We build radiography equipment for pipeline contractors, whose crews now X-ray each girth weld from outside in several shots.
They want a self-driving X-ray crawler that runs inside the line and does each weld in one exposure.

1. It works in NPS 16 to 26 standard-wall pipe (bores 387 to 641 mm), with the focal spot within 10 mm of the pipe's axis.
2. It crosses weld beads, field bends of 30 pipe diameters in any direction, and dry slopes of 25 degrees. Elbows aren't needed.
3. X-rays: 200 kV, 3 mA, all round the pipe, in a belt no wider than 40 degrees. Duty is a minute on and a minute off, in air up to 35 °C.
4. No cable to the outside. Speed at least 14 m/min. One charge covers 1.5 km of level travel and 15 exposures. It must suit our chargers for 108 V batteries.
5. Crews command it through the pipe wall with the 22 Hz magnetic marker they already carry. It stops by itself at standing water or an obstacle. No X-rays unless its warning device works.
6. A dead crawler is dragged out backward with 1,200 N. The front end survives 600 N head-on and 130 N sideways.
7. At most 110 kg and 2.7 m long. Crews carry it by hand: lifting points on top take 450 N each, those at the sides 400 N each.
8. It lives with splashes, mud and rough handling. Wheels and battery are exchanged on site with hand tools.
9. We need 60 a year at a build cost of no more than USD 20,000, tube and high-voltage supply included.
10. Our sheet-metal and machine shop will make it. Tooling for the whole product is limited to USD 8,000, and we have two welders.

The designer's answer:

**What the pipe asks**

The smallest bore, 387 mm, sets the cross-section, and the largest sets the lift. At the mass limit a 25 degree slope pulls with 110 × 9.81 × sin 25° = 456 N. On wheels of 53 mm radius that is 24 N m, plus a little rolling drag. The other load cases are the 1,200 N drag, the 600 N collision, the 130 N side load and the hand lifts.

**Getting car, generator and pipe to fit**

1. **The generator travels ahead of the car.** On top of it, a 190 mm body and a 230 mm flange would stand 420 mm high, more than the smallest bore. In line, the whole is 2,412 mm long.

2. **Three axles with a free coupling.** In one rigid frame, three axles can't all stay down on a weld bead. So the generator's front end has its own two-wheel support, and its rear end pitches 20 degrees and swings 8 degrees each way. A 30-diameter side bend in NPS 16 asks about 5 degrees of swing. The stops keep the pushed generator from jack-knifing. There is no steering, because the pipe guides it.

3. **Two hand-set slides centre the beam.** Each lifts 150 mm. At the rear, a 10 mm aluminium plate runs between steel rails. A limit screw in one of six holes rests on the bracket's edge, so the setting doesn't hang on clamp friction. Lifts of 0, 29, 59, 88, 116 and 144 mm suit the six pipe sizes. The lowest setting puts the focus 153 mm above the wheels' footing; 3 mm higher, it would miss the centring by 1 mm in a 30-diameter sag in NPS 16. The front slide has stops only at its ends, and in between it is set with a rule.

4. **The yoke is milled from 6061.** If the generator hangs on the pitch stop, it loads the yoke with about 110 N m. Two arms of 8 × 25 mm (833 mm³ each) then see 66 MPa, against a yield of about 240.

**Pulling up a slope on one motor**

5. **One worm gearmotor, and a chain to the second axle.** A second gearmotor costs more and would take battery room. The 250 W motor gives 0.8 × 60 × 0.6 = 28.8 N m at rated current, taken as 28. From rest the worm passes only 0.31, but the 30 A limit still gives 34 N m. If one axle slips, the chain may carry the whole 45 N m peak: 2.1 kN at a 21.4 mm sprocket radius, against a breaking load of 8.9 kN for 06B. The front housings slide up to 5 mm to tension it.

6. **The gearmotor rides on the axle.** Its torque arm is held 100 mm away between rubber buffers, with 450 N at peak. Bolting the gearbox down as well would fight the axle's two 6004 bearings.

7. **Natural rubber tyres on separate rims.** Three M6 screws release a wheel and leave the hub and bearings alone.

**200 kV inside a 200 mm tube**

8. **Gas, not oil.** Oil would add some 10 kg. SF6 at up to 0.5 MPa stresses the 4 mm wall with 0.5 × 96 / 4 = 12 MPa. The high-voltage unit sits in the same tank and meets the tube through sprung contacts, so no lead carries 200 kV.

9. **Lead 3 mm thick, with a 54 mm gap.** The rear sleeve thins to 1.5 mm where the rays cross it at a slant. An aluminium ring sets the gap. Seen from the focus it opens 2 × atan(27 / 92) = 33 degrees.

10. **Forced air on the earthed anode.** A 72-fin radiator sits in a duct, and a 120 mm fan draws air in through the cowl's face. A switch at 85 °C cuts the X-rays.

**Energy, commands and a wet floor**

11. **Nine 12 V, 7 Ah lead blocks.** They give 108 V and 756 Wh. Lithium would be lighter, but the mass limit allows lead and the cost aim favours it. The box comes off as a unit after two bolts and one plug.

12. **Two pick-up coils at the coupling.** One announces the marker; the other passes through zero right under it. They sit 565 mm behind the beam, so crews set the marker that far back from the weld. An undriven wheel counts travel by three magnets, one pulse about every 110 mm. This finds an obstacle, because the tyres slip before the motor stalls.

13. **A folded 304 tray, 3 mm thick, with 1.5 mm covers.** A moulded shell would use up the tooling money. Stainless steel needs no paint where the pipe scrapes it. Five holes drain the tray. Two water probes hang with their pins 7 mm below its underside, one in the front support and one beside the tail's drain. In a 30-diameter sag in NPS 16 that drain sinks 25 mm toward the wall, so the front probe alone would trip 25 − 7 = 18 mm too late for it.

14. **A tail grip.** With 1,200 N at mid-span, the 18 mm bar bends with 1,200 × 176 / 4 = 53 N m, or 92 MPa.

15. **Cables.** Power and signals run in separate trunks under the battery. Three outside leads loop over the nose, and the generator's loop pays out the slide's lift.

**Making 60 a year**

- Tray, walls, covers, brackets: laser-cut and, except for the flat walls, bent. Bend reliefs and simple folds suit the brake; the chassis is TIG-welded.
- Axles, hubs, rims, housings: turned from bar. Hubs, rims and housings get their mating diameters in one chucking.
- Slide plate, front plate: milled, mostly from one side. Yoke: milled from a block, from several sides.
- Tank: drawn tube with turned flange and head, welded.
- Tyres: moulded on their rims. Cowl: spun. The mould and the mandrel are the main special tooling.
- Bought: gearmotor, tube, high-voltage unit, lead, batteries, 24 V converter, fan, bearings, chain, connectors.

**Assembly and service**

1. Weld and polish the tray; shim, screw and dowel the nose bracket.
2. Lay the gearmotor in loose and pass the rear axle through. Tighten the torque arm only when the bearings hold the axle.
3. Fit the front axle, chain, guard and wheels.
4. Fit the tail's water probe, the boards, converter and harness; close the covers.
5. Add the rear slide.
6. Line the tank with lead, fit the tube, then close the end cap with the high-voltage unit on it. Add radiator, fan and cowl, then the front plate and the yoke with its clevis, and fill with gas.
7. Join generator and car with one pin; add the receiver and the support.
8. Lower the battery box in, tighten its two bolts and connect the plugs.

**Check against the brief**

1. Centring: met at nominal bores. In straight pipe the focus is 3 mm high in NPS 16 and within 1 mm in the others, if the front is set carefully. A 30-diameter sag in NPS 16 adds about 5 mm, which makes 3 + 5 = 8 mm. Whether the other 2 mm cover the pipe's tolerances has to be worked out.
2. Bends: met. In a 30-diameter sag the tray's tail clears the pipe by about 9 mm. Beads: the free coupling lets every axle follow them; the torque to climb them on a slope is yet to be calculated. Slope: torque met, 28 against about 25 N m; tyre grip to be tested.
3. Belt: width met at 33 degrees; leakage dose to be tested. A signal lead and an earth braid cross the belt at the bottom, and their shadow on the film is to be tested. 200 kV and 3 mA are the ratings of the bought units. Heating: estimated 40 K over the air, so 75 °C at 35 °C; to be tested.
4. Speed: met, about 16 m/min even on the tyres' rounded edges in NPS 16. Range: at rated motor current 1.5 km takes 488 Wh at the motor and 15 exposures 183 Wh, of a nominal 756. Lead gives less at this rate, but level pipe needs less current; to be tested, and the sum then redone with the blocks' real capacity, the converter's loss, the fan and the electronics. Battery voltage: met, 9 × 12 = 108 V; whether the chargers' end voltage suits sealed lead blocks, and their plug the box's socket, must still be checked.
5. Marker, water and obstacle stops: to be tested. X-rays are enabled only while the beacon draws current. Whether that catches a dead light or a dead sounder alone must be tried before release; if not, each needs its own sensing. A stop at the pipe's open end: missed. Nothing senses it, so a marker must stop the crawler there. If it is forgotten, 90 kg can drop on someone, so a switch at each end of the crawler must feel for the pipe's wall far enough ahead of the wheels to stop the motor in time. Still to be worked out are the stopping distance, a feeler that reaches the wall in all six bores and passes beads, a way to start with one end still outside, and the front switch's wire, because all six poles of the generator's feedthrough are taken.
6. Drag: the grip bar holds, at 92 MPa against a yield of about 205; its end screws, arms and welds, and the locked gearbox, are to be tested. Worm and brake have no release, so the wheels skid. Up a 25 degree slope at the mass limit 1,200 − 456 = 744 N is left for that; if trials show it to be too little, the drive needs a release. Head-on: at full lift the slotted uprights see about 100 MPa, against the same yield; the clamp joints of both slides and the side load are to be tested.
7. Mass: estimated at 90 kg, met if weighing confirms it. Length: met, 2,412 of 2,700 mm. Handles: to be tested.
8. Splash: to be tested. In a 30-diameter sag in NPS 16 the drains ahead of the tail sink up to 5 mm toward the wall, so the front probe's pins still hang 7 − 5 = 2 mm below them, and the tail's drain has its own probe. Whether splashes trip the probes is to be tested, and so is whether their pins, 4 mm above flat ground, survive rough handling. Wheel and battery exchange: met, with hexagon keys: three screws for a wheel, two bolts and a plug for the battery.
9. Cost: not costed; prices for the tube and the high-voltage unit are needed first. Lead batteries, one gearmotor and folded sheet serve it.
10. Tooling: not costed. Keeping special tooling mainly to a tyre mould and a spinning mandrel serves it. The weld hours of 60 a year must still be set against two welders.

The model that follows doesn't yet have the end switches. They hold up its release, for safety.

design.py (build123d, millimetres) builds the pieces and their assembly, and ends with product, the parts list, where each made piece names the folder of its shop programs. Its other words: bodies: what moves as one, the first standing still; joins: how the copies of a body hold; joints: a tree, each at 0 in the pose drawn; stops: copies that meet at the end of a range; couples: gears, screws, belts and cables; rolls: how it runs on the floor; cables: drawn only; order: each copy with the way it comes from, and how far; show: about six seconds of the product at work; along: threaded on before the wire is fixed; yearly: how many are made in a year; spec: the ratings, loads, sizes and flows of such a product; drives: what moves each axis; tools: tool points with their payload; unit: two parts of one bought reducer or screw. Part 1 of 4:

FILE: design.py
"""X-ray pipeline crawler: a battery car on four driven wheels, and a panoramic generator on a two-wheel support.
x runs forward from the rear axle, y to the left, z up from the floor."""
import math

from build123d import *

# ---------------------------------------------------------------- stock and standards
PLATE, SKIN, HEAVY, LIGHT = 3, 1.5, 5, 2                    # sheet: chassis, covers, brackets, aluminium shelves
BEND = {PLATE: 4, SKIN: 2, HEAVY: 6.5, LIGHT: 2.5}          # inside bend radius
PITCH = {3: 0.5, 4: 0.7, 5: 0.8, 6: 1, 8: 1.25, 10: 1.5}    # ISO metric coarse
CLEAR = {3: 3.4, 4: 4.5, 5: 5.5, 6: 6.6, 8: 9}              # ISO 273 medium
CORE = {3: 2.5, 4: 3.3, 5: 4.2, 6: 5, 8: 6.8, 10: 8.5}      # tap drills
COARSE_M4 = 5                                               # clearance where bent and welded pieces meet
CLINCH_HOLE, STANDOFF_D = {3: 4.2, 4: 5.4, 5: 6.4, 6: 8.7}, 4.2     # self-clinching nuts and M3 standoffs, of the hard grade for stainless sheet
WELD_NUT_HOLE = 10.5                                        # DIN 929 M8
SUNK = 2.24                                                 # ISO 10642 head, in diameters
LEAD = 0.5                                                  # lead-in chamfer
PANEL_HOLE, PANEL_NOTCH = 22.3, (3.2, 24.1)                 # IEC 60947-5-1 panel parts, and the notch that keeps them from turning
SMALL_PANEL_HOLE = 12.3                                     # M12 panel parts
X, Y, Z = Vector(1, 0, 0), Vector(0, 1, 0), Vector(0, 0, 1)
SIDES = (-1, 1)

# ---------------------------------------------------------------- axles and wheels
WHEEL_D, WHEEL_W, WHEEL_Y, TYRE_EDGE = 106, 32, 95, 8       # WHEEL_Y: the hub's inner face
AXLE_Z = WHEEL_D / 2
CHAIN_PITCH, TEETH, CHAIN_SPAN, ROLLER_D, CHAIN_H, CHAIN_W = 9.525, 14, 82, 6.35, 8.2, 12    # ISO 606 06B-1
WHEELBASE, SUPPORT_X = CHAIN_SPAN * CHAIN_PITCH, 1738
AXLES = (0, WHEELBASE)
SPROCKET_R, SPROCKET_L, TOOTH_W = CHAIN_PITCH / 2 / math.sin(math.pi / TEETH), 25, 5.3
RIM_D, RIM_DISH, RIM_DISC, RIM_EYE, WHEEL_PCD = 64, 58, 5, 28, 44
HUB_D, HUB_L = 56, 23
RIM_OFFSET = 1                                              # rim and tyre stand so far out on the hub: they clear the housing screws and the nose bracket at the end of the axle's float
RIM_SEAT, TYRE_Y = HUB_L - RIM_OFFSET, WHEEL_Y + RIM_OFFSET
AXLE_WASHER_D = RIM_EYE - 1                                 # as thick as the rim's disc; it bears on 210 mm2 of the hub
MAGNET, MAGNETS, SENSOR_L, SENSOR_GAP = (6, 3), 3, 32, 3    # the travel sensor counts magnets in an undriven hub, one each 111 mm
AXLE_D, COLLAR_D, JOURNAL_D, SLIDE_FIT = 20, 25, 15, 0.02
AXLE_END = WHEEL_Y + HUB_L - 0.5                            # short of the hub's face, so that the end screw clamps
BEARING_Y, SLEEVE_L, GEARBOX_Y = 70, 13, 32                 # inner face of a bearing; ends of the hollow shaft
B6004, B6002, LIP_SEAL = (20, 42, 12, 27), (15, 32, 9, 20.4), (25, 35, 6)     # ISO 15 and DIN 3760
HOUSING_D, HOUSING_Y, HOUSING_FLANGE_D, HOUSING_FLANGE, HOUSING_PCD, HOUSING_EYE = 48, 68, 82, 3, 68, 28
SEAT_FIT, JOURNAL_FIT = 0.02, 0.01                          # interference: N7 seats in the idler hubs, k6 journals on the driven axles
JOURNAL_PLAY = 0.01                                         # g6 journals on the support's axle: its inner rings stand still, and the end screws clamp them
FLOAT, WAVE_WASHER = 1.5, (33, 41, 0.4)                     # the axles' outer rings slide in H7 seats against wave washers, which take up 0.7 each way
KEY, KEY_SEAT, KEY_SLOT, SHORT_KEY, LONG_KEY = 6, 3.5, 2.8, 18, 40            # DIN 6885 A
SPROCKET_Y = -GEARBOX_Y - SPROCKET_L
CHAIN_Y = SPROCKET_Y + TOOTH_W / 2
SHORT_KEYS = (-WHEEL_Y - 11, WHEEL_Y + 11, SPROCKET_Y + SPROCKET_L / 2)
IDLER_LIP = HUB_L - 2 * B6002[2]
END_THREAD, HUB_THREAD = 18, 14
WORM_Z, RATIO = 40, 60
MOTOR_D, MOTOR_FROM, MOTOR_TO, BRAKE_TO, CASE_Y = 80, -55, -205, -243, 30
CASE_SCREWS = [(x, z) for x in (-36, 36) for z in (-21, 25)]
# the gearmotor rides on the axle alone; its arm is held on one stud between two rubber buffers, with 450 N at the drive's peak
ARM_STUD, ARM_FOOT_W, BUFFER, BUFFER_SQUEEZED, BUFFER_HOLE, BUFFER_SLEEVE = (-100, 56), 36, (24, 9), 8, 14, 10
CLAMP_RING, TAKE_UP, JACK_Y = (74, 59), (-0.5, 5), 73       # the front axle slides so far from where a new chain is taut: more than an offset link takes out
GUARD_Y, GUARD_Z, GUARD_FOOT, GUARD_TAB = (-79, -43.5), 82, 20, 60
GUARD_STUDS = [(x, -33) for x in (250, 550)]

# ---------------------------------------------------------------- car body
BODY_Y, COVER_Y, ROOF_Y = 88, 87.5, 72                      # half widths
BOTTOM_Z, TRAY_Z, SHOULDER_Z, ROOF_Z, DECK_Z = 11, 81, 167, 190, 143
FLOOR_Z = BOTTOM_Z + PLATE
GUARD_HEM = FLOOR_Z + SKIN + BEND[SKIN] + 2
TAIL_X, SEAM_X, BATTERY_X, BATTERY_L, NOSE_X, NOSE_END = -502, 72, 75, 660, 737, 852
PANEL_X = TAIL_X + 3
TAB_HOLE, ROOF_TAB_Y, DECK_TAB_Y, WALL_PLAY = 15, 45, 60, 0.1
BOSS = (18, 12, 8)
FOAM, FOAM_GAP = 3, 2                                       # the covers squeeze their seals by a third
COVER_Z = TRAY_Z + FOAM_GAP
CHAIN_WINDOW, CHAIN_SILL, CHAIN_HOOD_L = (20, 62), 20, 23
CHAIN_RAIL, CHAIN_RAIL_AT, CHAIN_RAIL_BEVEL = (650, 30, 12), ((SEAM_X + NOSE_X) / 2, -62), 45         # the slack lower run lies on it, 6 above the sills
CHAIN_RAIL_HOLE, CHAIN_RAIL_HOLES = 5.5, [(x, -8) for x in (-200, 0, 200)]
CHAIN_RAIL_STUDS = [(CHAIN_RAIL_AT[0] + x, CHAIN_RAIL_AT[1] + y) for x, y in CHAIN_RAIL_HOLES]
GROMMETS, GROMMET_HOLE = [(56, 68), (-24, 68)], 22          # power on the left, signals apart
STAY_X, STAY_Y, STAY_Z, STAY_EDGE = -75, 64, 100, 18
BEARERS, BEARER_L, BEARER_Y, BEARER_Z = (135, 405, 650), 50, 40, 82.5
DRAINS, DRAIN_D = [(x, 0) for x in (-485, -100, 90, 720, 795)], 8             # in each room, and under the battery box's seams
TAIL_PROBE = (-484, -24)                                    # a water probe hangs beside the tail's drain
GRIP_X, GRIP_Z, GRIP_D, GRIP_L, ARM_PAD = -608, 83, 26, 2 * BODY_Y - 1, (-468, 18, 60)
GRIP_BAR_D, GRIP_BORE, GRIP_THREAD = 18, 17, 14             # the sleeve is stretched over the bar
DISPLAY, DISPLAY_Z, DISPLAY_CUT, BEZEL, GASKET = (158, 80), 82, (132, 64), 6, 1
DISPLAY_SCREWS = [(y, DISPLAY_Z + z) for y in (-73, 73) for z in (-33, 33)]
STOP_AT, KEY_AT, FUSE_AT = (-24, 164), (-60, 143), (14, 164)
BEACON_X, BEACON_D, BEACON_H = 0, 58, 15
DECK_SOCKETS = {"generator": (776, -45), "receiver": (814, -45), "battery": (814, 60)}

# ---------------------------------------------------------------- battery box and handles
BLOCK, BLOCKS, BLOCK_X, TERMINAL = (65, 151, 94), 9, 30, (22.5, 59, 6)        # 12 V 7 Ah blocks
PAN_Y, PAN_PLAY, UPSTAND, MAT, COVERING_W, COVERING_Y, CLAMP_W, CLAMP_FOOT = 84.5, 0.5, 28, 1, 14, 62, 40, 20
PAD, PAD_SQUEEZED, END_PAD, END_SQUEEZED, SIDE_PAD = 5.5, 4, 8, 5.5, 11       # foam that takes up the blocks' scatter
FOOT_D, FOOT_L, FOOT_Y, FOOT_SPIGOT, FOOT_HOLE = 12, 10, 20, 6, 13.5
BATTERY_FEET = [(x, s * FOOT_Y) for x in (BEARERS[0], BEARERS[-1]) for s in SIDES]
BLOCK_Z, PACK_L = BEARER_Z + SKIN + MAT, BLOCKS * BLOCK[0]
CLAMP_SCREWS = (BLOCK_X - 18, BLOCK_X + PACK_L + 18)
STOP_RAIL, STOP_RAIL_Y = (PACK_L - 40, 10, 9), 49.5         # the blocks meet these after 0.5, their tabs the liner only after 2.5
ANCHOR, ANCHOR_HOLE, TIE_Y = (24, 12, 10), 18, 26           # two captive bolts tie the box to the bulkheads
TIE_SLEEVE, TIE_KEY_HOLE = (7, 10, 60), 7
# the top handles' pull goes from the hood's folds into four posts, down the end walls, and through two webs into the tie sleeves
HOOD_POST, HOOD_POST_Y, HOOD_POST_THREAD = (12, 10, 50), 64, 8
TIE_WEB, TIE_WEB_Z = (18, 50), BEARER_Z + 6
BATTERY_VENTS = (-48, -36, -24, -12, 0, 12, 40)
TIES = [(SEAM_X + ANCHOR_HOLE, TIE_Y), (NOSE_X - ANCHOR_HOLE, TIE_Y)]
BATTERY_SOCKET, BATTERY_FUSE = (-5, 166), (38, 160)
HANDLE_D, HANDLE_W, HANDLE_REACH, HANDLE_R, HANDLE_PIN = 8, 110, 39, 11, 14   # 400 N on a side handle at its stop bends the bar with 11.3 N m: 225 MPa, in steel of 355
LUG_W, LUG_BORE, LUG_L, LUG_SCREW = 12, 8.5, 28, 9
LUG_Y, PIVOT = HANDLE_W / 2 - HANDLE_R - LUG_W / 2 + 1.5, LUG_W / 2
SIDE_LUG_H, LUG_WING = 20, 14                               # a wing on each side lug stops its handle square to the wall
HANDLE_LEAN, SIDE_LEAN = [math.degrees(math.asin((z - HANDLE_D / 2) / HANDLE_REACH)) for z in (PIVOT, SIDE_LUG_H / 2)]    # past flat, until the bar touches
TOP_PIVOTS, SIDE_PIVOT = (217, 590), (391, 62)

# ---------------------------------------------------------------- electrics
CONVERTER, CONVERTER_X = (210, 110, 50), -366
CONVERTER_SCREWS = [(CONVERTER_X + x, y) for x in (-99, 99) for y in (-45, 45)]
BRIDGE_X, BRIDGE_L, BRIDGE_Y, BRIDGE_Z, FOOT = -357, 212, 62, 72, 17
BRIDGE_SCREWS = [(x, y) for x in (-90, 90) for y in (-72, 72)]
SHELF_X, SHELF_L, SHELF_W, SHELF_Z = 794.5, 72, 84, 84
SHELF_ROOF_W, SHELF_WALL_Y = 158, 66                        # the shelf roofs the front axle, sprocket and chain from one clamp ring to the other, and walls them off from the trunks
SHELF_SCREWS = [(x, y) for x in (-46, 46) for y in (-30, 30)]
CONTACTOR, CONTACTOR_EAR, CONTACTORS = (60, 25, 58), 12, [(-165, s * 66) for s in SIDES]      # main on the right, X-ray on the left
CONTACTOR_SCREWS = [(x + s * (CONTACTOR[0] + CONTACTOR_EAR) / 2, y) for x, y in CONTACTORS for s in SIDES]
FLOOR_STUDS = CONVERTER_SCREWS + [(BRIDGE_X + x, y) for x, y in BRIDGE_SCREWS] + [(SHELF_X + x, y) for x, y in SHELF_SCREWS] + CONTACTOR_SCREWS
STANDOFF_L, BOARD_T, BOARD, INVERTER, INVERTER_SHIFT = 12, 1.6, (68, 110), (84, 106), 8
BOARD_HOLES = [(x, y) for x in (-29, 29) for y in (-50, 50)]
INVERTER_HOLES = [(x - INVERTER_SHIFT, y) for x in (-24, 24) for y in (-39, 39)]
BOARD_AT = {"logic": Vector(BRIDGE_X - 70, 0, BRIDGE_Z - LIGHT + STANDOFF_L), "power": Vector(BRIDGE_X, 0, BRIDGE_Z - LIGHT + STANDOFF_L),
            "motor": Vector(BRIDGE_X + 70, 0, BRIDGE_Z - LIGHT + STANDOFF_L), "inverter": Vector(SHELF_X + INVERTER_SHIFT, 0, SHELF_Z - LIGHT + STANDOFF_L)}
HEADERS = {"logic": {"drive": (27, -28), "contactor": (27, 0), "display": (-27, 22), "beacon": (27, 24), "nose": (0, -48), "charge": (-27, 8), "tail": (-27, -24)},
           "power": {"battery": (-14, 46), "switches": (-26, 28), "converter": (10, 46), "inverter": (26, 28), "contactor": (-27, -32), "charge": (4, -47),
                     "main": (-26, 8), "x-ray": (26, 2)},
           "motor": {"supply": (-15, -49), "motor": (27, 14), "brake": (27, 38), "drive": (-29, -14)},
           "inverter": {"supply": (-2, 47), "primary": (36, -14), "generator": (24.5, -48), "logic": (-9, -48), "receiver": (-35, -48)}}
BRANCH_FUSES, FUSE_PEG = [(8, 23), (1, -8)], 2.7            # each holder has a peg in the power board
# the power semiconductors lie under their boards, screwed to the aluminium shelf or bridge that cools them: the middle leg's place, the way the legs point, and which legs it has
TO247, TO247_PITCH, TO247_LEGS, TO247_SCREW, INSULATOR, SCREW_WAY, LEG_HOLE = (21, 16, 5), 5.45, 4, 19, 0.3, 6.5, 1.5
SWITCHES = {"inverter": [((-8, 17 * (k - 1.5)), 0, (-1, 0, 1)) for k in range(4)], "motor": [((-4, -22), 90, (-1, 0, 1)), ((14, -22), 90, (-1, 1))]}
SWITCH_SCREWS = {b: [tuple(Vector(at) - X.rotate(Axis.Z, turn) * TO247_SCREW)[:2] for at, turn, _ in SWITCHES[b]] for b in SWITCHES}

# ---------------------------------------------------------------- slides
GEN_Z, TRAVEL = 153, 150                                    # the focus lies on the axis of bores from 392 to 653
BRACKET_X, BRACKET_FROM, BRACKET_Z, BRACKET_SCREWS, BRACKET_HOLES, BRACKET_HOLE_X = 866, 826, (16, 196), (30, 68), (110, 169), 841
BRACKET_WINDOWS, WINDOW_Y = ((24, 36), (110, 124), (146, 171)), 70
SHIM, SHIM_END = 0.8, 850                                   # under each leg; picked from 0.4, 0.8 and 1.2 to suit the two bent pieces
HOUSING_ROOM = ((WHEELBASE + TAKE_UP[1], AXLE_Z), HOUSING_FLANGE_D / 2 + 1)   # legs and shims clear the front housings at the end of the take-up
DOWELS, DOWEL_D, DOWEL_L = [(832, z) for z in (23, 75)], 6, 10                # reamed through leg, shim and wall together
NUT_BAR = (8, 160, 25)
SLIDE_T, SLIDE_Y, SLIDE_Z, SLIDE_TAB, SLOT_Y, CLAMP_Z = 10, 38, (20, 200), (20, 228), 24, 184
LIMIT_Y, LIMIT_Z = 14, BRACKET_Z[1] + 5                     # the limit screw goes in from behind, and its head rests on the bracket's top edge
PIPE_BORES = (438.2, 489, 539.8, 590.6, 641.4)              # ASME B36.10 STD, NPS 18 to 26; NPS 16 takes the lowest setting
PIPE_AXES = [TYRE_EDGE + math.sqrt((bore / 2 - TYRE_EDGE) ** 2 - (TYRE_Y + WHEEL_W - TYRE_EDGE) ** 2) for bore in PIPE_BORES]
LIMIT_HOLES = [LIMIT_Z - round(z - GEN_Z) for z in (GEN_Z, *PIPE_AXES)]
RAIL_W, RAIL_PLAY, RAIL_SCREWS = 12, 0.1, (40, 135, 184)
RAIL_Y = SLIDE_Y + RAIL_PLAY + RAIL_W / 2
SLIDE_FACE = BRACKET_X + SLIDE_T
COUPLING, COUPLING_Z, COUPLING_SCREWS = (39, 32, 47), GEN_Z + 1.5, (141, 168)
PIN_X, PITCHING, COUPLING_THREAD = 902, 20, 17
SWING_X, SWINGING, SWING_HEAD, CLIP, CLIP_GROOVE, SWING_TIP = 944, 8, (18, 3), (9, 18.5, 1.1), 1.3, 3
PIN_D, PIN_HEAD, PIN_SHANK, PIN_CONE, PIN_L = 12, (17, 6), 61, 3, 79
BUSH_D, BUSH_L, BUSH_FLANGE = 14, 12, (20, 1)               # ISO 3547 flanged bushes
CLEVIS_W, CLEVIS_BORE, TONGUE_W, TONGUE_REACH = 80, 66, 56, 10
# the generator, hanging on the pitch stop, loads the yoke with 110 N m
YOKE_H, YOKE_Y, YOKE_ARM, YOKE_FOOT, YOKE_SOLE, YOKE_BOLT, YOKE_FILLET = 25, 46, 8, 20, 15, (67, 54), 9
YOKE_BRIDGE, YOKE_EAR, YOKE_WINDOW = 24, 8, (66, YOKE_H + 2 * BUSH_FLANGE[1] + 0.4, 5)
YOKE_BRIDGE_H = YOKE_WINDOW[1] + 2 * YOKE_EAR
SWING_GRIP = YOKE_BRIDGE_H + 0.3
SHOULDER_X = SWING_X - (YOKE_BRIDGE / 2 + CLEVIS_W / 2 * math.sin(math.radians(SWINGING))) / math.cos(math.radians(SWINGING))  # the yoke meets it at either end of the swing
FORK_W, EYE = COUPLING[1] + 2 * BUSH_FLANGE[1] + 0.4, SLIDE_FACE + COUPLING[0] - PIN_X
FORK_ROOT = (EYE + YOKE_H / 2 * math.sin(math.radians(PITCHING))) / math.cos(math.radians(PITCHING))      # it meets the block at either end of the pitch
RECEIVER_X, RECEIVER, RECEIVER_WALL, RECEIVER_L, RECEIVER_SCREWS, GLAND_Y, COIL_Y = 903, 25, 3, 120, (-12, 12), 49, 30
RECEIVER_Z = COUPLING_Z + COUPLING[2] / 2 + RECEIVER / 2
RECEIVER_CAP, CAP_PLUG = 3, 6
RECEIVER_THREAD, RECEIVER_SLEEVE, PICKUP = 12, 8, (15, 26, 15)

# ---------------------------------------------------------------- generator, along its axis
CAP_X, CAP_D, CAP_L, CAP_EDGE, FLANGE_D, CAP_FLANGE, FLANGE_PCD, FLANGE_BOLTS = 985, 192, 45, 6, 230, 20, 210, 16
CAP_WALL, CAP_BORE, SPIGOT_L, GROOVE, GROOVE_AT, GROOVE_D = 18, 164, 13, 4.8, 4, 186.4      # ISO 3601 groove for a 3.5 cord
FLANGE_X, TANK_FLANGE, STEP_D, STEP_L, SOCKET_L = CAP_X + CAP_L + CAP_FLANGE, 18, 218, 14, 10
TANK_D, TANK_WALL, HEAD_X, HEAD_L, HEAD_EDGE, HEAD_SPIGOT, PILOT_L = 200, 4, 1525, 19, 10, 6, 2
TANK_X, TANK_BORE, PLAY = FLANGE_X + TANK_FLANGE + STEP_L - SOCKET_L, TANK_D - 2 * TANK_WALL, 0.1
ROUGH_PLAY, PORT_SEAL = 0.3, 1.5                            # against drawn, spun and welded faces; the bonded seals of the gas ports
HEAD_FACE = HEAD_X + HEAD_L + PILOT_L
GEN_SOCKET, GEN_SOCKET_D, SOCKET_SQUARE, VALVE_AT, SWITCH_AT = (-20, 61), 22, 30, (25, -55), (-25, -55)
CAP_THREAD, YOKE_THREAD, SOCKET_THREAD, FLANGE_THREAD, BAR_THREAD, THERMOSTAT_THREAD = 11, 13, 7, 12, 12, 8      # depths
PILLARS, PILLAR_L = [(y, z) for y in (-55, 55) for z in (-30, 30)], 80
BEAM_X, STEM_D, STEM_L, ANODE_PCD, ANODE_SINK = 1468, 40, 65, 60, 6
LINER_D, LEAD_WALL, LEAD_THIN, THIN_TO, WINDOW, WINDOW_RING = TANK_BORE - 1.5, 3, 1.5, 1300, 54, (187, 190)
LINER_X, LINER_EYE, LEAD_WAY = FLANGE_X + SPIGOT_L + 1, 98, 13                # the row of liners is shut in between the cap's and the head's spigots
FEEDTHROUGH_AT, FEEDTHROUGH_L, THERMOSTAT_AT = (0, -72), 25, (28, -67)
CAP_DOWEL_AT, CAP_DOWEL_L = (0, -FLANGE_PCD / 2), 20                          # it clocks the cap before the docking plug meets its socket
# the lead to the head lies in an earthed tube on the rear sleeve's wall, with no slack; the tube's free end lets the docking plug find its socket
DOCK_AT, DOCK_GAP, CONDUIT, CONDUIT_X, CONDUIT_END, CONDUIT_BEND = (0, -81), 0.5, (6, 0.8), 1108.5, 1438, (24, 20, 20)       # first corner, angle, radius
CONDUIT_R = LINER_D / 2 - LEAD_WALL - CONDUIT[0] / 2
EARTH_AT, EARTH_TAG, EARTH_THREAD, BRAID_WAY = (-14, -62), (8, 10, 0.8), 10, 3                # a braid bonds the liners and the window ring to the head
# The radiator's core is drawn down on the head with thermal paste, and takes heat from it as well as from the stem. About 26 l/s through 0.3 m2 of fins sheds 11 W/K,
# and the tank 2.5. With exposures of a minute at 600 W and rests as long (365 W in all) the thermostat's place peaks 40 K over the air: 80 C in air of 40, and it opens at 85.
# After longer exposures the controller rests for twice their time.
RADIATOR_X, RADIATOR_D, RADIATOR_L, FINS, FIN_T, FIN_ROOT = HEAD_FACE, 125.8, 76, 72, 1.2, 36
RADIATOR_SEAT, RADIATOR_SINK = HEAD_X + STEM_L + 1 - RADIATOR_X, (15, 5)      # the stem's end stays 1 short of the seat's floor
FAN_SOCKET, FAN_SOCKET_X, FAN_SOCKET_R, FAN_SOCKET_TURN = (14, 12, 16), 1572, 72, -63
DUCT, DUCT_X, DUCT_L = (126, 130), 1562, 69
COWL_X, COWL_END, COWL_D, COWL_EDGE = 1556, 1672, 196, 6
RING_D, RING_BORE, RING_LIP, RING_SPIGOT, VENTS, VENT_W = 176, 168, 1.5, 4, 8, 58
BARS, BAR_AF, BAR_STUD, SPACER_D, SPACER_L = [(y, z) for y in (-57, 57) for z in (-46, 46)], 12, 10, 14, 6
BAR_L, BAR_SOCKET, STUD_NECK = COWL_END - LIGHT - HEAD_FACE, 14, (4.4, 2)
FAN, FAN_L, FAN_HOLES = 120, 38, 105
INTAKE, INTAKE_D = ((30, 12), (43, 18), (56, 24)), 11       # radius and count

# ---------------------------------------------------------------- front support
FRONT_X, FRONT_T, FRONT_Y, FRONT_TOP, FRONT_LEG, FRONT_WINDOW = COWL_END + SPACER_L, 12, 66, 56, -88, (36, 80)
UPRIGHT, UPRIGHT_Y, UPRIGHT_Z, UPRIGHT_SCREWS, FRONT_CLAMP_Z = (15, 20), 33, (16, 250), (32, 66), 89
SEAT, FRONT_GROOVE = 2, UPRIGHT[1] + 0.4                    # depth and width of the grooves that guide the uprights
UPRIGHT_X = FRONT_X + FRONT_T - SEAT
HOOD_X, HOOD_END, HOOD_Z, HOOD_BEVEL, CHEEK_T, CHEEK_ARCH = UPRIGHT_X + UPRIGHT[0], 1778, (16, 82), 22, 10, 30
PROBE_SHELF, PROBE_X, SUPPORT_SOCKET_Z = (24, 30, 34), HOOD_X + PLATE + 18, 45                          # the shelf lies level with the tray's underside, and the water probe's pins hang 7 lower


# ================================================================ sketching aids
def outline(corners):
    """A face through corners (u, v), or (u, v, radius) where one is rounded."""
    if sum(a[0] * b[1] - a[1] * b[0] for a, b in zip(corners, [*corners[1:], corners[0]])) < 0:
        corners = corners[::-1]
    with BuildSketch() as sketch:
        Polygon(*[c[:2] for c in corners], align=None)
        for c in corners:
            if len(c) > 2:
                fillet(sketch.vertices().sort_by_distance((*c[:2], 0))[0], c[2])
    return sketch.sketch


def inset(line, by):
    """An open polyline moved to its left."""
    ways = [(Vector(*b[:2]) - Vector(*a[:2])).normalized() for a, b in zip(line, line[1:])]
    lefts = [Vector(-w.Y, w.X) for w in (ways[0], *ways, ways[-1])]
    moved = [Vector(*p[:2]) + (a + b) * by / (1 + a.dot(b)) for p, a, b in zip(line, lefts, lefts[1:])]
    return [(p.X, p.Y) for p in moved]


def folded(line, t):
    """The section of a bent sheet of thickness t that lies to the left of line."""
    other, r = inset(line, t), BEND[t]
    left = [(b[0] - a[0]) * (c[1] - b[1]) > (b[1] - a[1]) * (c[0] - b[0]) for a, b, c in zip(line, line[1:], line[2:])]
    near = [line[0], *[(*p, r + t * k) for p, k in zip(line[1:], left)], line[-1]]
    far = [other[0], *[(*p, r + t * (not k)) for p, k in zip(other[1:], left)], other[-1]]
    return outline(near + far[::-1])


def lathe(profile):
    """The half section through (radius, z) corners, ready to revolve about Z."""
    return Plane.XZ * outline(profile)


def on(points, normal):
    """Places on a face whose outward normal is given: for holes, and for the screws in them."""
    return [Plane(p, z_dir=normal).location for p in points]


def circle(d, count, start=0):
    return [(d / 2 * math.cos(a), d / 2 * math.sin(a)) for a in (math.radians(start + 360 * k / count) for k in range(count))]


def square(side, about=(0, 0)):
    return [(about[0] + u * side / 2, about[1] + v * side / 2) for u in SIDES for v in SIDES]


def drill_depth(d, depth):
    """The full-diameter depth of the tap drill under a blind thread."""
    return depth + math.ceil(2.5 * PITCH.get(d, 1))


def blind_thread(d, depth):
    """What a blind tapped hole takes away: the thread at its major diameter, the tap drill and its point."""
    core, deep = CORE[d] / 2, drill_depth(d, depth)
    with BuildPart() as tool:
        revolve(lathe([(0, 0), (d / 2, 0), (d / 2, -depth), (core, -depth), (core, -deep), (0, -deep - core / math.tan(math.radians(59)))]), Axis.Z)
    return tool.part


def rims(part, d, z):
    """The circular edges of diameter d at height z."""
    return [e for e in part.edges().filter_by(GeomType.CIRCLE) if abs(2 * e.radius - d) < 0.005 and abs(e.arc_center.Z - z) < 0.005]


UP = (Align.CENTER, Align.CENTER, Align.MIN)
DOWN = (Align.CENTER, Align.CENTER, Align.MAX)
ROOF = [(COVER_Y, COVER_Z), (COVER_Y, SHOULDER_Z), (ROOF_Y, ROOF_Z), (-ROOF_Y, ROOF_Z), (-COVER_Y, SHOULDER_Z), (-COVER_Y, COVER_Z)]
DECK = [(COVER_Y, COVER_Z), (COVER_Y, DECK_Z), (-COVER_Y, DECK_Z), (-COVER_Y, COVER_Z)]
SUPPORT_SECTION = [(HOOD_END, HOOD_Z[0]), (HOOD_END, HOOD_Z[1] - HOOD_BEVEL), (HOOD_END - HOOD_BEVEL, HOOD_Z[1]), (HOOD_X, HOOD_Z[1]), (HOOD_X, HOOD_Z[0])]
WHEEL_SCREWS, MAGNET_SEATS, SENSOR_AT = circle(WHEEL_PCD, 3, 60), circle(WHEEL_PCD, MAGNETS), (-WHEEL_PCD / 2, 0)
HOUSING_SCREWS = [*circle(HOUSING_PCD, 2, 30), *circle(HOUSING_PCD, 2, -30)]
FLANGE_SCREWS = circle(FLANGE_PCD, FLANGE_BOLTS, 180 / FLANGE_BOLTS)
YOKE_BOLTS = [(u * YOKE_BOLT[0], v * YOKE_BOLT[1]) for u in SIDES for v in SIDES]
ANODE_SCREWS = circle(ANODE_PCD, 4, 45)
FAN_SCREWS = circle(FAN_HOLES * math.sqrt(2), 4)
SIDE_LUG_SCREWS = [(SIDE_PIVOT[0] + s * LUG_Y, SIDE_PIVOT[1] + k * LUG_SCREW) for s in SIDES for k in SIDES]
TOP_LUG_SCREWS = [(x + k * LUG_SCREW, s * LUG_Y) for x in TOP_PIVOTS for s in SIDES for k in SIDES]
TAIL_SCREWS = [(x, s * ROOF_TAB_Y) for x in (PANEL_X + TAB_HOLE, SEAM_X - TAB_HOLE) for s in SIDES]
HOOD_SCREWS = [(BATTERY_X + BATTERY_L / 2 + k * (BATTERY_L / 2 - SKIN - HOOD_POST[0] / 2), s * HOOD_POST_Y) for k in SIDES for s in SIDES]
NOSE_SCREWS = [(x, s * DECK_TAB_Y) for x in (NOSE_X + TAB_HOLE, NOSE_END - TAB_HOLE) for s in SIDES]


def wall_edge(cover, gap, foot, radius):
    """The corners of a cross wall's edge, gap inside a cover, from the height foot up and over."""
    inner = inset(cover, SKIN + gap)
    return [(inner[0][0], foot), *[(*p, radius) for p in inner[1:-1]], (inner[-1][0], foot)]


def panel_hole():
    wide, over = PANEL_NOTCH
    with BuildSketch() as sketch:
        Circle(PANEL_HOLE / 2)
        Rectangle(wide, over - PANEL_HOLE / 2, align=(Align.CENTER, Align.MIN))
    return sketch.sketch


def strip(length, width, t):
    with BuildPart() as p:
        Box(length, width, t, align=UP)
    return p.part


# ================================================================ chassis
SEAL_Z, WALL_Y = TRAY_Z + FOAM, BODY_Y - PLATE - WALL_PLAY


def make_tray():
    with BuildPart() as p:
        extrude(Plane.YZ.offset(TAIL_X) * folded([(-BODY_Y, TRAY_Z), (-BODY_Y, BOTTOM_Z), (BODY_Y, BOTTOM_Z), (BODY_Y, TRAY_Z)], PLATE), NOSE_END - TAIL_X)
        with BuildSketch(Plane.XZ):    # round holes for the rear housings, slots for the front ones
            for (u, v), d in [((0, 0), HOUSING_D + 0.2), *[(at, CLEAR[5]) for at in HOUSING_SCREWS]]:
                with Locations((AXLES[0] + u, AXLE_Z + v)):
                    Circle(d / 2)
                with Locations((AXLES[1] + sum(TAKE_UP) / 2 + u, AXLE_Z + v)):
                    SlotCenterToCenter(TAKE_UP[1] - TAKE_UP[0], d)
            with Locations(*SIDE_LUG_SCREWS):
                Circle(CLINCH_HOLE[4] / 2)
            with Locations(*[(BRACKET_HOLE_X, z) for z in BRACKET_SCREWS]):
                Circle(WELD_NUT_HOLE / 2)
            with Locations(*DOWELS):
                Circle(DOWEL_D / 2)
        extrude(amount=BODY_Y, both=True, mode=Mode.SUBTRACT)
        # flush-head studs, drains and the tail's water probe in the floor
        for places, d in ((FLOOR_STUDS + GUARD_STUDS + CHAIN_RAIL_STUDS, 4), ([ARM_STUD], 6), (DRAINS, DRAIN_D), ([TAIL_PROBE], SMALL_PANEL_HOLE)):
            with Locations(*[(x, y, FLOOR_Z) for x, y in places]):
                Hole(d / 2, PLATE)
    return p.part


def cross_wall(cover, openings=None):
    """A wall that is welded into the tray; a foam seal lies between its edge and the cover."""
    foot = [(-WALL_Y, SEAL_Z), (-WALL_Y, FLOOR_Z, BEND[PLATE]), (WALL_Y, FLOOR_Z, BEND[PLATE]), (WALL_Y, SEAL_Z)]
    with BuildPart() as p:
        extrude(Plane.YZ * outline(wall_edge(cover, FOAM_GAP, SEAL_Z, 0.5) + foot), PLATE)
        if openings:
            extrude(Plane.YZ * openings, PLATE, mode=Mode.SUBTRACT)
    return p.part


def wall_seal(cover):
    with BuildPart() as p:
        extrude(Plane.YZ * outline(wall_edge(cover, FOAM_GAP - FOAM, SEAL_Z, FOAM) + wall_edge(cover, FOAM_GAP, SEAL_Z, 0.5)[::-1]), PLATE)
    return p.part


def make_roof_seal():
    return wall_seal(ROOF)


def make_deck_seal():
    return wall_seal(DECK)


def make_cover_boss():    # welded to a cross wall at x = 0; the cover lies on z = 0
    with BuildPart() as p:
        Box(*BOSS, align=(Align.MIN, Align.CENTER, Align.MAX))
        with Locations((TAB_HOLE - PLATE, 0, 0)):
            Hole(4 / 2, BOSS[2])
    return p.part


def make_box_anchor():    # welded to a bulkhead at x = 0; the battery box lies on z = 0
    with BuildPart() as p:
        Box(*ANCHOR, align=(Align.MIN, Align.CENTER, Align.MAX))
        with Locations((ANCHOR_HOLE, 0, 0)):
            Hole(6 / 2, ANCHOR[2])
    return p.part


def make_cable_stay():    # holds a trunk clear of the rear axle and the chain
    inner, top = STAY_Y - STAY_EDGE, STAY_Z + STAY_EDGE
    with BuildPart() as p:
        extrude(Plane.YZ * outline([(inner, FLOOR_Z), (WALL_Y, FLOOR_Z, BEND[PLATE]), (WALL_Y, TRAY_Z), (STAY_Y + STAY_EDGE, top, 10), (inner, top, 10)]), PLATE / 2, both=True)
        with Locations(on([(0, STAY_Y, STAY_Z)], X)):
            Hole(GROMMET_HOLE / 2)
    return p.part


def passages(*jacks):
    """The chain's window, the grommets' holes, and holes for clinch nuts at jacks."""
    with BuildSketch() as sketch:
        with Locations((CHAIN_Y, CHAIN_SILL + CHAIN_WINDOW[1] / 2)):
            RectangleRounded(*CHAIN_WINDOW, 3)
        with Locations(*GROMMETS):
            Circle(GROMMET_HOLE / 2)
        for y in jacks:
            with Locations((y, AXLE_Z)):
                Circle(CLINCH_HOLE[6] / 2)
    return sketch.sketch


def make_tail_plate():
    with BuildSketch() as openings:
        with Locations((0, DISPLAY_Z)):
            RectangleRounded(*DISPLAY_CUT, 2)
        with Locations(*DISPLAY_SCREWS):
            Circle(CLEAR[3] / 2)
        with Locations(STOP_AT, KEY_AT):
            add(panel_hole())
        with Locations(FUSE_AT):
            Circle(SMALL_PANEL_HOLE / 2)
    return cross_wall(ROOF, openings.sketch)


def make_mid_bulkhead():
    return cross_wall(ROOF, passages())


def make_nose_bulkhead():
    return cross_wall(DECK, passages(-JACK_Y, JACK_Y))


def make_nose_plate():
    return cross_wall(DECK)


def make_bearer():    # the battery box lies on three of these, with its feet in the holes of the outer two
    with BuildPart() as p:
        extrude(Plane.YZ * folded([(BEARER_Y, FLOOR_Z), (BEARER_Y, BEARER_Z), (-BEARER_Y, BEARER_Z), (-BEARER_Y, FLOOR_Z)], PLATE), BEARER_L / 2, both=True)
        with Locations(*[(0, s * FOOT_Y, BEARER_Z) for s in SIDES]):
            Hole(FOOT_HOLE / 2, PLATE)
    return p.part


def make_tail_arm():
    """About the grip's axis; x and y are the car's x and z."""
    front, low, high = ARM_PAD[0] - GRIP_X, ARM_PAD[1] - GRIP_Z, ARM_PAD[2] - GRIP_Z
    knee, r = TAIL_X - GRIP_X, GRIP_D / 2
    tangent = lambda z, side: PolarLine((0, 0), r, math.degrees(math.atan2(z, knee) + side * math.acos(r / math.hypot(knee, z))), mode=Mode.PRIVATE) @ 1
    upper, lower = tangent(high, 1), tangent(low, -1)
    with BuildPart() as p:
        with BuildSketch() as sketch:
            with BuildLine():
                Polyline(lower, (knee, low), (front, low), (front, high), (knee, high), upper)
                ThreePointArc(upper, (-r, 0), lower)
            make_face()
            fillet(sketch.vertices().filter_by(lambda v: v.X > r), 3)
        extrude(amount=HEAVY / 2, both=True)
        Hole(CLEAR[6] / 2)
    return p.part


def make_grip_bar():
    with BuildPart() as p:
        Cylinder(GRIP_BAR_D / 2, 2 * BODY_Y)
        chamfer(p.edges().filter_by(GeomType.CIRCLE), 2 * LEAD)
        for s in SIDES:
            with Locations(on([(0, 0, s * BODY_Y)], Z * s)):
                add(blind_thread(6, GRIP_THREAD), mode=Mode.SUBTRACT)
    return p.part


def make_grip_sleeve():
    with BuildPart() as p:
        Cylinder(GRIP_D / 2, GRIP_L)
        Hole(GRIP_BORE / 2)
    return p.part


def make_edge_seal():    # on the tray's edge, under the covers
    return strip(NOSE_END - TAIL_X, PLATE, FOAM)


def make_tail_cover():
    with BuildPart() as p:
        extrude(Plane.YZ.offset(TAIL_X) * folded(ROOF, SKIN), SEAM_X - TAIL_X)
        with Locations(*[(x, y, ROOF_Z) for x, y in TAIL_SCREWS]):
            Hole(COARSE_M4 / 2, SKIN)
        with Locations((BEACON_X, 0, ROOF_Z)):
            Hole(PANEL_HOLE / 2, SKIN)
    return p.part


def make_nose_cover():
    with BuildPart() as p:
        extrude(Plane.YZ * folded(DECK, SKIN), NOSE_END - NOSE_X)
        with Locations(*[(x - NOSE_X, y, DECK_Z) for x, y in NOSE_SCREWS]):
            Hole(COARSE_M4 / 2, SKIN)
        with BuildSketch(Plane.XY.offset(DECK_Z)):
            with Locations(*[(x - NOSE_X, y) for x, y in DECK_SOCKETS.values()]):
                add(panel_hole())
        extrude(amount=-SKIN, mode=Mode.SUBTRACT)
    return p.part


def make_panel_gasket():
    with BuildPart() as p:
        with BuildSketch():
            RectangleRounded(*DISPLAY, 3)
            RectangleRounded(*DISPLAY_CUT, 2, mode=Mode.SUBTRACT)
            with Locations(*[(y, z - DISPLAY_Z) for y, z in DISPLAY_SCREWS]):
                Circle(CLEAR[3] / 2, mode=Mode.SUBTRACT)
        extrude(amount=GASKET)
    return p.part


# ================================================================ battery box and handles
def make_battery_pan():
    r, relief = SKIN + BEND[SKIN], 2
    root, neck = BEARER_Z + r, PAN_Y - r - relief
    wall = outline(wall_edge(ROOF, PAN_PLAY, root + relief, BEND[SKIN]) + [(-neck, root + relief), (-neck, root), (neck, root), (neck, root + relief)])
    with BuildPart() as p:
        # floor with its upstands
        extrude(Plane.YZ.offset(r + 2) * folded([(-PAN_Y, BEARER_Z + UPSTAND), (-PAN_Y, BEARER_Z), (PAN_Y, BEARER_Z), (PAN_Y, BEARER_Z + UPSTAND)], SKIN), BATTERY_L / 2 - r - 2)
        extrude(Plane.XZ * folded([(0, root + 4), (0, BEARER_Z), (r + 4, BEARER_Z)], SKIN), neck, both=True)
        extrude(Plane.YZ * wall, SKIN)
        with BuildSketch(Plane.YZ):    # vents for charging gas
            with Locations(*[(y, 120) for y in BATTERY_VENTS]):
                SlotOverall(20, 3, rotation=90)
        extrude(amount=SKIN, mode=Mode.SUBTRACT)
        mirror(about=Plane.YZ.offset(BATTERY_L / 2))
        with Locations(*[(x, 0, BEARER_Z + SKIN) for x in CLAMP_SCREWS]):
            Hole(CLINCH_HOLE[5] / 2, SKIN)
        with Locations(*[(x - BATTERY_X, y, BEARER_Z + SKIN) for x, y in BATTERY_FEET]):
            Hole(FOOT_SPIGOT / 2 + PLAY, SKIN)
        with Locations(*[(x - BATTERY_X, y, BEARER_Z + SKIN) for x, y in TIES]):
            Hole(TIE_SLEEVE[0] / 2, SKIN)
        with BuildSketch(Plane.YZ.offset(BATTERY_L)):
            with Locations(BATTERY_SOCKET):
                add(panel_hole())
            with Locations(BATTERY_FUSE):
                Circle(SMALL_PANEL_HOLE / 2)
        extrude(amount=-SKIN, mode=Mode.SUBTRACT)
    return p.part


def make_battery_foot():    # plug-welded under the pan; it keeps the box from sliding off the car
    with BuildPart() as p:
        Cylinder(FOOT_D / 2, FOOT_L, align=DOWN)
        chamfer(rims(p, FOOT_D, -FOOT_L), 2.5)
        Cylinder(FOOT_SPIGOT / 2, SKIN, align=UP)
    return p.part


def make_battery_hood():
    with BuildPart() as p:
        extrude(Plane.YZ * folded(ROOF, SKIN), BATTERY_L)
        with Locations(*[(x - BATTERY_X, y, ROOF_Z) for x, y in HOOD_SCREWS]):
            Hole(COARSE_M4 / 2, SKIN)
        with Locations(*[(x - BATTERY_X, y, ROOF_Z) for x, y in TOP_LUG_SCREWS]):
            Hole(CLINCH_HOLE[4] / 2, SKIN)
        with Locations(*[(x - BATTERY_X, y, ROOF_Z) for x, y in TIES]):    # a key reaches the tie bolts, whose heads stay inside
            Hole(TIE_KEY_HOLE / 2, SKIN)
    return p.part


def make_tie_sleeve():    # welded on the pan's floor
    return ring(*TIE_SLEEVE)


def make_tie_web():    # welded to an end wall and along the side of its tie sleeve
    return strip(*TIE_WEB, PLATE)


def make_hood_post():    # welded along an end wall; the hood lies on z = 0
    with BuildPart() as p:
        Box(*HOOD_POST, align=DOWN)
        add(blind_thread(4, HOOD_POST_THREAD), mode=Mode.SUBTRACT)
    return p.part


def make_battery_clamp():
    rear, front, low, high = BLOCK_X - END_SQUEEZED, BLOCK_X + PACK_L + END_SQUEEZED, BEARER_Z + SKIN, BLOCK_Z + BLOCK[2] + PAD_SQUEEZED
    with BuildPart() as p:
        extrude(Plane.XZ * folded([(rear - CLAMP_FOOT, low), (rear, low), (rear, high), (front, high), (front, low), (front + CLAMP_FOOT, low)], SKIN), CLAMP_W / 2, both=True)
        with Locations(*[(x, 0, low + SKIN) for x in CLAMP_SCREWS]):
            Hole(CLEAR[5] / 2, SKIN)
    return p.part


def pad(length, width, t):
    with BuildPart() as p:
        with BuildSketch():
            RectangleRounded(length, width, 2)
        extrude(amount=t)
    return p.part


def make_battery_mat():    # insulating liner
    return pad(PACK_L, BLOCK[1], MAT)


def make_clamp_pad():    # one under the clamp and one over it, so that the hood backs it
    return pad(PACK_L - 10, CLAMP_W, PAD)


def make_end_pad():
    return pad(BLOCK[2] - 14, CLAMP_W, END_PAD)


def make_terminal_liner():    # insulates the hood over the blocks' terminals
    return pad(PACK_L, COVERING_W, MAT)


def make_side_pad():    # self-adhesive foam strip
    return strip(PACK_L, 20, SIDE_PAD)


def make_stop_rail():    # solid rubber under the hood
    return strip(*STOP_RAIL)


def make_handle():
    """About its pivots on the y axis, lying along x."""
    half, pin = HANDLE_W / 2, HANDLE_W / 2 - HANDLE_R - HANDLE_PIN
    with BuildPart() as p:
        with BuildLine() as path:
            FilletPolyline((0, -pin), (0, -half), (HANDLE_REACH, -half), (HANDLE_REACH, half), (0, half), (0, pin), radius=HANDLE_R)
        with BuildSketch(Plane.XZ.offset(pin)):
            Circle(HANDLE_D / 2)
        sweep(path=path.line)
    return p.part


def make_handle_lug():
    """A block on z = 0, bored for the handle's pivot, with a screw on either side."""
    with BuildPart() as p:
        Box(LUG_L, LUG_W, LUG_W, align=UP)
        with Locations(on([(0, 0, PIVOT)], Y)):
            Hole(LUG_BORE / 2)
        with Locations(*[(s * LUG_SCREW, 0, LUG_W) for s in SIDES]):
            Hole(CLEAR[4] / 2)
    return p.part


def make_side_lug():
    """About the handle's pivot on the y axis; the handle's arm swings up against the wing."""
    with BuildPart() as p:
        Box(LUG_L, LUG_W, SIDE_LUG_H)
        with Locations((-LUG_L / 2, LUG_W / 2)):
            Box((LUG_L - HANDLE_D) / 2, LUG_WING, SIDE_LUG_H, align=(Align.MIN, Align.MIN, Align.CENTER))
        with Locations(on([(0, LUG_W / 2 + LUG_WING, 0)], Y)):
            Hole(LUG_BORE / 2)
        with Locations(*[(s * LUG_SCREW, 0) for s in SIDES]):
            Hole(CLEAR[4] / 2)
    return p.part


# ================================================================ running gear; z is the axle's axis
def drive_axle(collar_from, keys):
    """Only the two bearing seats are a press fit; hubs, sprocket and worm wheel slide on."""
    end, r, seat, far = AXLE_END, AXLE_D / 2 - SLIDE_FIT, (AXLE_D + JOURNAL_FIT) / 2, BEARING_Y + B6004[2]
    with BuildPart() as p:
        revolve(lathe([(0, -end), (r, -end), (r, -far - 1), (seat, -far), (seat, -BEARING_Y), (r, 1 - BEARING_Y), (r, collar_from, 0.4), (COLLAR_D / 2, collar_from),
                       (COLLAR_D / 2, BEARING_Y), (seat, BEARING_Y, 0.4), (seat, far), (r, far + 1), (r, end), (0, end)]), Axis.Z)
        chamfer(rims(p, 2 * r, -end) + rims(p, 2 * r, end), 2 * LEAD)
        for z, length in keys:
            with BuildSketch(Plane.YZ.offset(AXLE_D / 2 - KEY_SEAT)):
                with Locations((0, z)):
                    SlotOverall(length, KEY, rotation=90)
            extrude(amount=2 * KEY_SEAT, mode=Mode.SUBTRACT)
        for s in SIDES:
            with Locations(on([(0, 0, s * end)], Z * s)):
                add(blind_thread(6, END_THREAD), mode=Mode.SUBTRACT)
    return p.part


FRONT_KEYS = [(z, SHORT_KEY) for z in SHORT_KEYS]
REAR_KEYS = FRONT_KEYS + [(0, LONG_KEY)]


def make_rear_axle():
    return drive_axle(GEARBOX_Y, REAR_KEYS)


def make_front_axle():
    return drive_axle(-GEARBOX_Y, FRONT_KEYS)


def make_support_axle():
    end, shoulder, r, j = AXLE_END, WHEEL_Y + IDLER_LIP, AXLE_D / 2, (JOURNAL_D - JOURNAL_PLAY) / 2
    with BuildPart() as p:
        revolve(lathe([(0, -end), (j, -end), (j, -shoulder, 0.4), (r, -shoulder), (r, shoulder), (j, shoulder, 0.4), (j, end), (0, end)]), Axis.Z)
        chamfer([e for s in SIDES for e in rims(p, 2 * j, s * end) + rims(p, 2 * r, s * shoulder)], LEAD)
        for s in SIDES:
            with Locations(on([(0, 0, s * end)], Z * s)):
                add(blind_thread(6, END_THREAD), mode=Mode.SUBTRACT)
    return p.part


def make_axle_sleeve():    # a spacer, and the lip seal's running face
    with BuildPart() as p:
        Cylinder(COLLAR_D / 2, SLEEVE_L, align=UP)
        Hole(AXLE_D / 2 + 0.05)
        chamfer(p.edges().filter_by(GeomType.CIRCLE), LEAD)
    return p.part


def make_bearing_housing():    # z = 0 is its inner end
    seat, neck = BEARING_Y + B6004[2] + FLOAT - HOUSING_Y, BODY_Y - HOUSING_Y
    seal, end, bore = seat + LIP_SEAL[2], neck + HOUSING_FLANGE, B6004[1] + SLIDE_FIT
    with BuildPart() as p:
        revolve(lathe([(bore / 2, 0), (HOUSING_D / 2, 0), (HOUSING_D / 2, neck), (HOUSING_FLANGE_D / 2, neck), (HOUSING_FLANGE_D / 2, end), (HOUSING_EYE / 2, end),
                       (HOUSING_EYE / 2, seal), (LIP_SEAL[1] / 2, seal), (LIP_SEAL[1] / 2, seat), (bore / 2, seat)]), Axis.Z)
        chamfer(rims(p, bore, 0) + rims(p, HOUSING_D, 0) + rims(p, LIP_SEAL[1], seat) + rims(p, HOUSING_FLANGE_D, end), LEAD)
        with Locations(*[(x, y, end) for x, y in HOUSING_SCREWS]):
            Hole(CLEAR[5] / 2, HOUSING_FLANGE)
    return p.part

def hub(bore):
    with BuildPart() as p:
        Cylinder(HUB_D / 2 - SLIDE_FIT, HUB_L, align=UP)
        Hole(bore / 2)
        chamfer(p.edges().filter_by(GeomType.CIRCLE), LEAD)
        with Locations(*[(x, y, HUB_L) for x, y in WHEEL_SCREWS]):
            add(blind_thread(6, HUB_THREAD), mode=Mode.SUBTRACT)
    return p.part


def make_drive_hub():
    with BuildPart() as p:
        add(hub(AXLE_D))
        Box(AXLE_D / 2 + KEY_SLOT, KEY, HUB_L, align=(Align.MIN, Align.CENTER, Align.MIN), mode=Mode.SUBTRACT)
    return p.part


def make_idler_hub():
    with BuildPart() as p:
        add(hub(HOUSING_EYE))
        with Locations((0, 0, HUB_L)):
            Hole((B6002[1] - SEAT_FIT) / 2, HUB_L - IDLER_LIP)
        chamfer(rims(p, B6002[1] - SEAT_FIT, HUB_L), LEAD)
        with Locations(on([(x, y, 0) for x, y in MAGNET_SEATS], -Z)):
            Hole((MAGNET[0] + PLAY) / 2, MAGNET[1])
    return p.part


def make_axle_washer():    # thick enough not to dish over the hub's bore
    return ring(CLEAR[6], AXLE_WASHER_D, RIM_DISC)


def make_wheel_rim():    # its outside is knurled and primed for the tyre
    face = RIM_SEAT + RIM_DISC
    with BuildPart() as p:
        revolve(lathe([(HUB_D / 2, 0), (RIM_D / 2, 0), (RIM_D / 2, WHEEL_W), (RIM_DISH / 2 + 1, WHEEL_W), (RIM_DISH / 2 - 1, face, 0.8), (RIM_EYE / 2, face),
                       (RIM_EYE / 2, RIM_SEAT), (HUB_D / 2, RIM_SEAT)]), Axis.Z)
        chamfer(rims(p, HUB_D, 0) + rims(p, RIM_EYE, face), LEAD)
        with Locations(*[(x, y, face) for x, y in WHEEL_SCREWS]):
            Hole(CLEAR[6] / 2, RIM_DISC)
    return p.part


def make_tyre():
    with BuildPart() as p:
        revolve(lathe([(RIM_D / 2, 0), (WHEEL_D / 2, 0, TYRE_EDGE), (WHEEL_D / 2, WHEEL_W, TYRE_EDGE), (RIM_D / 2, WHEEL_W)]), Axis.Z)
    return p.part


def make_clamp_ring():    # inside the tray's wall, round a bearing housing: it takes the housing's screws
    with BuildPart() as p:
        with BuildSketch():
            RectangleRounded(*CLAMP_RING, 6)
            Circle(HOUSING_D / 2 + 0.2, mode=Mode.SUBTRACT)
            with Locations(*HOUSING_SCREWS):
                Circle(5 / 2, mode=Mode.SUBTRACT)
        extrude(amount=HEAVY)
    return p.part


def make_torque_arm():    # about the rear axle; its tail runs back under the motor
    (x, y), low, half = ARM_STUD, FLOOR_Z + BUFFER_SQUEEZED - AXLE_Z, 44.5
    rear, front, root = x - ARM_FOOT_W / 2, x + ARM_FOOT_W / 2, low + HEAVY + BEND[HEAVY]
    with BuildPart() as p:
        extrude(Plane.XZ.offset(-CASE_Y) * outline([(half, low, 5), (half, 35, 5), (-half, 35, 5), (-half, 9, 5), (rear, 0, 5), (rear, root), (front, root), (front, root + 5, 2),
                                                    (front + 8, root + 5, 2), (front + 24, low, 5)]), -HEAVY)
        extrude(Plane.YZ.offset(rear) * folded([(CASE_Y, root + 1), (CASE_Y, low), (y + 17, low)], HEAVY), ARM_FOOT_W)
        fillet(p.edges().filter_by(Axis.Z).group_by(Axis.Y)[-1], 5)
        with Locations(on([(0, CASE_Y + HEAVY, 0)], Y)):
            Hole(17, HEAVY)
        with Locations(on([(u, CASE_Y + HEAVY, z) for u, z in CASE_SCREWS], Y)):
            Hole(7 / 2, HEAVY)
        with Locations((x, y, low + HEAVY)):
            Hole(BUFFER_HOLE / 2, HEAVY)
    return p.part


def make_chain_rail():    # its holes leave room for it to grow when warm
    long, wide, high = CHAIN_RAIL
    half, back = long / 2, high * math.tan(math.radians(CHAIN_RAIL_BEVEL))
    with BuildPart() as p:
        extrude(Plane.XZ * outline([(-half, 0), (half, 0), (half - back, high), (back - half, high)]), wide / 2, both=True)
        with Locations(*[(x, y, high) for x, y in CHAIN_RAIL_HOLES]):
            Hole(CHAIN_RAIL_HOLE / 2)
    return p.part


def guard_section():
    outer, inner = GUARD_Y
    return folded([(inner, GUARD_HEM), (inner, GUARD_Z), (outer, GUARD_Z)], SKIN)


def make_chain_hood():    # welded to the nose bulkhead; it shuts the chain in as far as the inverter's shelf
    with BuildPart() as p:
        extrude(Plane.YZ * guard_section(), CHAIN_HOOD_L)
    return p.part


def make_chain_guard():    # with the tray's wall it shuts the chain in, and roofs both chain windows under the box's seams
    inner = GUARD_Y[1]
    with BuildPart() as p:
        extrude(Plane.YZ.offset(SEAM_X + PAN_PLAY) * guard_section(), NOSE_X - SEAM_X - 2 * PAN_PLAY)
        for x, y in GUARD_STUDS:
            extrude(Plane.YZ.offset(x) * folded([(inner - SKIN, GUARD_HEM + 1), (inner - SKIN, FLOOR_Z), (inner + GUARD_FOOT, FLOOR_Z)], SKIN), GUARD_TAB / 2, both=True)
            with Locations((x, y, FLOOR_Z + SKIN)):
                Hole(COARSE_M4 / 2, SKIN)
    return p.part


# ================================================================ electrics
def hat(half, top):
    return folded([(-half - FOOT, FLOOR_Z), (LIGHT - half, FLOOR_Z), (LIGHT - half, top - LIGHT), (half - LIGHT, top - LIGHT), (half - LIGHT, FLOOR_Z), (half + FOOT, FLOOR_Z)], LIGHT)


def make_board_bridge():
    with BuildPart() as p:
        extrude(Plane.YZ * hat(BRIDGE_Y, BRIDGE_Z), BRIDGE_L / 2, both=True)
        with Locations(*[(x, y, FLOOR_Z + LIGHT) for x, y in BRIDGE_SCREWS]):
            Hole(COARSE_M4 / 2, LIGHT)
        with Locations(*[(BOARD_AT[b].X - BRIDGE_X + x, y, BRIDGE_Z) for b in ("logic", "power", "motor") for x, y in BOARD_HOLES]):
            Hole(STANDOFF_D / 2, LIGHT)
        with Locations(*[(BOARD_AT["motor"].X - BRIDGE_X + x, y, BRIDGE_Z) for x, y in SWITCH_SCREWS["motor"]]):
            Hole(CLINCH_HOLE[3] / 2, LIGHT)
    return p.part


def make_inverter_shelf():
    leg, relief = SHELF_L / 2 - LIGHT, BEND[LIGHT] + 2
    hem = FLOOR_Z + LIGHT + relief
    with BuildPart() as p:
        extrude(Plane.XZ * hat(SHELF_L / 2, SHELF_Z), SHELF_ROOF_W / 2, both=True)
        with BuildSketch(Plane.XY.offset(hem)):    # only the middle has feet
            Rectangle(2 * SHELF_L, SHELF_ROOF_W)
            Rectangle(2 * SHELF_L, SHELF_W, mode=Mode.SUBTRACT)
        extrude(amount=-hem, mode=Mode.SUBTRACT)
        with BuildSketch():    # the rear wall leaves room for the chain and the jack screws
            with Locations((relief - leg, -SHELF_W / 2)):
                Rectangle(SHELF_L, SHELF_W, align=Align.MAX)
            with Locations((relief - leg, SHELF_WALL_Y)):
                Rectangle(SHELF_L, SHELF_W, align=(Align.MAX, Align.MIN))
        extrude(amount=SHELF_Z, mode=Mode.SUBTRACT)
        with Locations(*[(x, y, FLOOR_Z + LIGHT) for x, y in SHELF_SCREWS]):
            Hole(COARSE_M4 / 2, LIGHT)
        for holes, d in ((INVERTER_HOLES, STANDOFF_D), (SWITCH_SCREWS["inverter"], CLINCH_HOLE[3])):
            with Locations(*[(x + INVERTER_SHIFT, y, SHELF_Z) for x, y in holes]):
                Hole(d / 2, LIGHT)
    return p.part


def board(size, holes, switches=()):
    """Each semiconductor under it has holes for its legs, and a way for its screw."""
    with BuildPart() as p:
        with BuildSketch():
            Rectangle(*size)
            with Locations(*holes):
                Circle(1.6, mode=Mode.SUBTRACT)
            for at, turn, legs in switches:
                with Locations(Location(at, turn)):
                    with Locations((-TO247_SCREW, 0)):
                        Circle(SCREW_WAY / 2, mode=Mode.SUBTRACT)
                    with Locations(*[(0, k * TO247_PITCH) for k in legs]):
                        Circle(LEG_HOLE / 2, mode=Mode.SUBTRACT)
        extrude(amount=BOARD_T)
    return p.part


def make_logic_board():
    return board(BOARD, BOARD_HOLES)


def make_power_board():
    with BuildPart() as p:
        add(board(BOARD, BOARD_HOLES))
        with Locations(*BRANCH_FUSES):
            Hole(FUSE_PEG / 2)
    return p.part


def make_motor_board():
    return board(BOARD, BOARD_HOLES, SWITCHES["motor"])


def make_inverter_board():
    return board(INVERTER, INVERTER_HOLES, SWITCHES["inverter"])
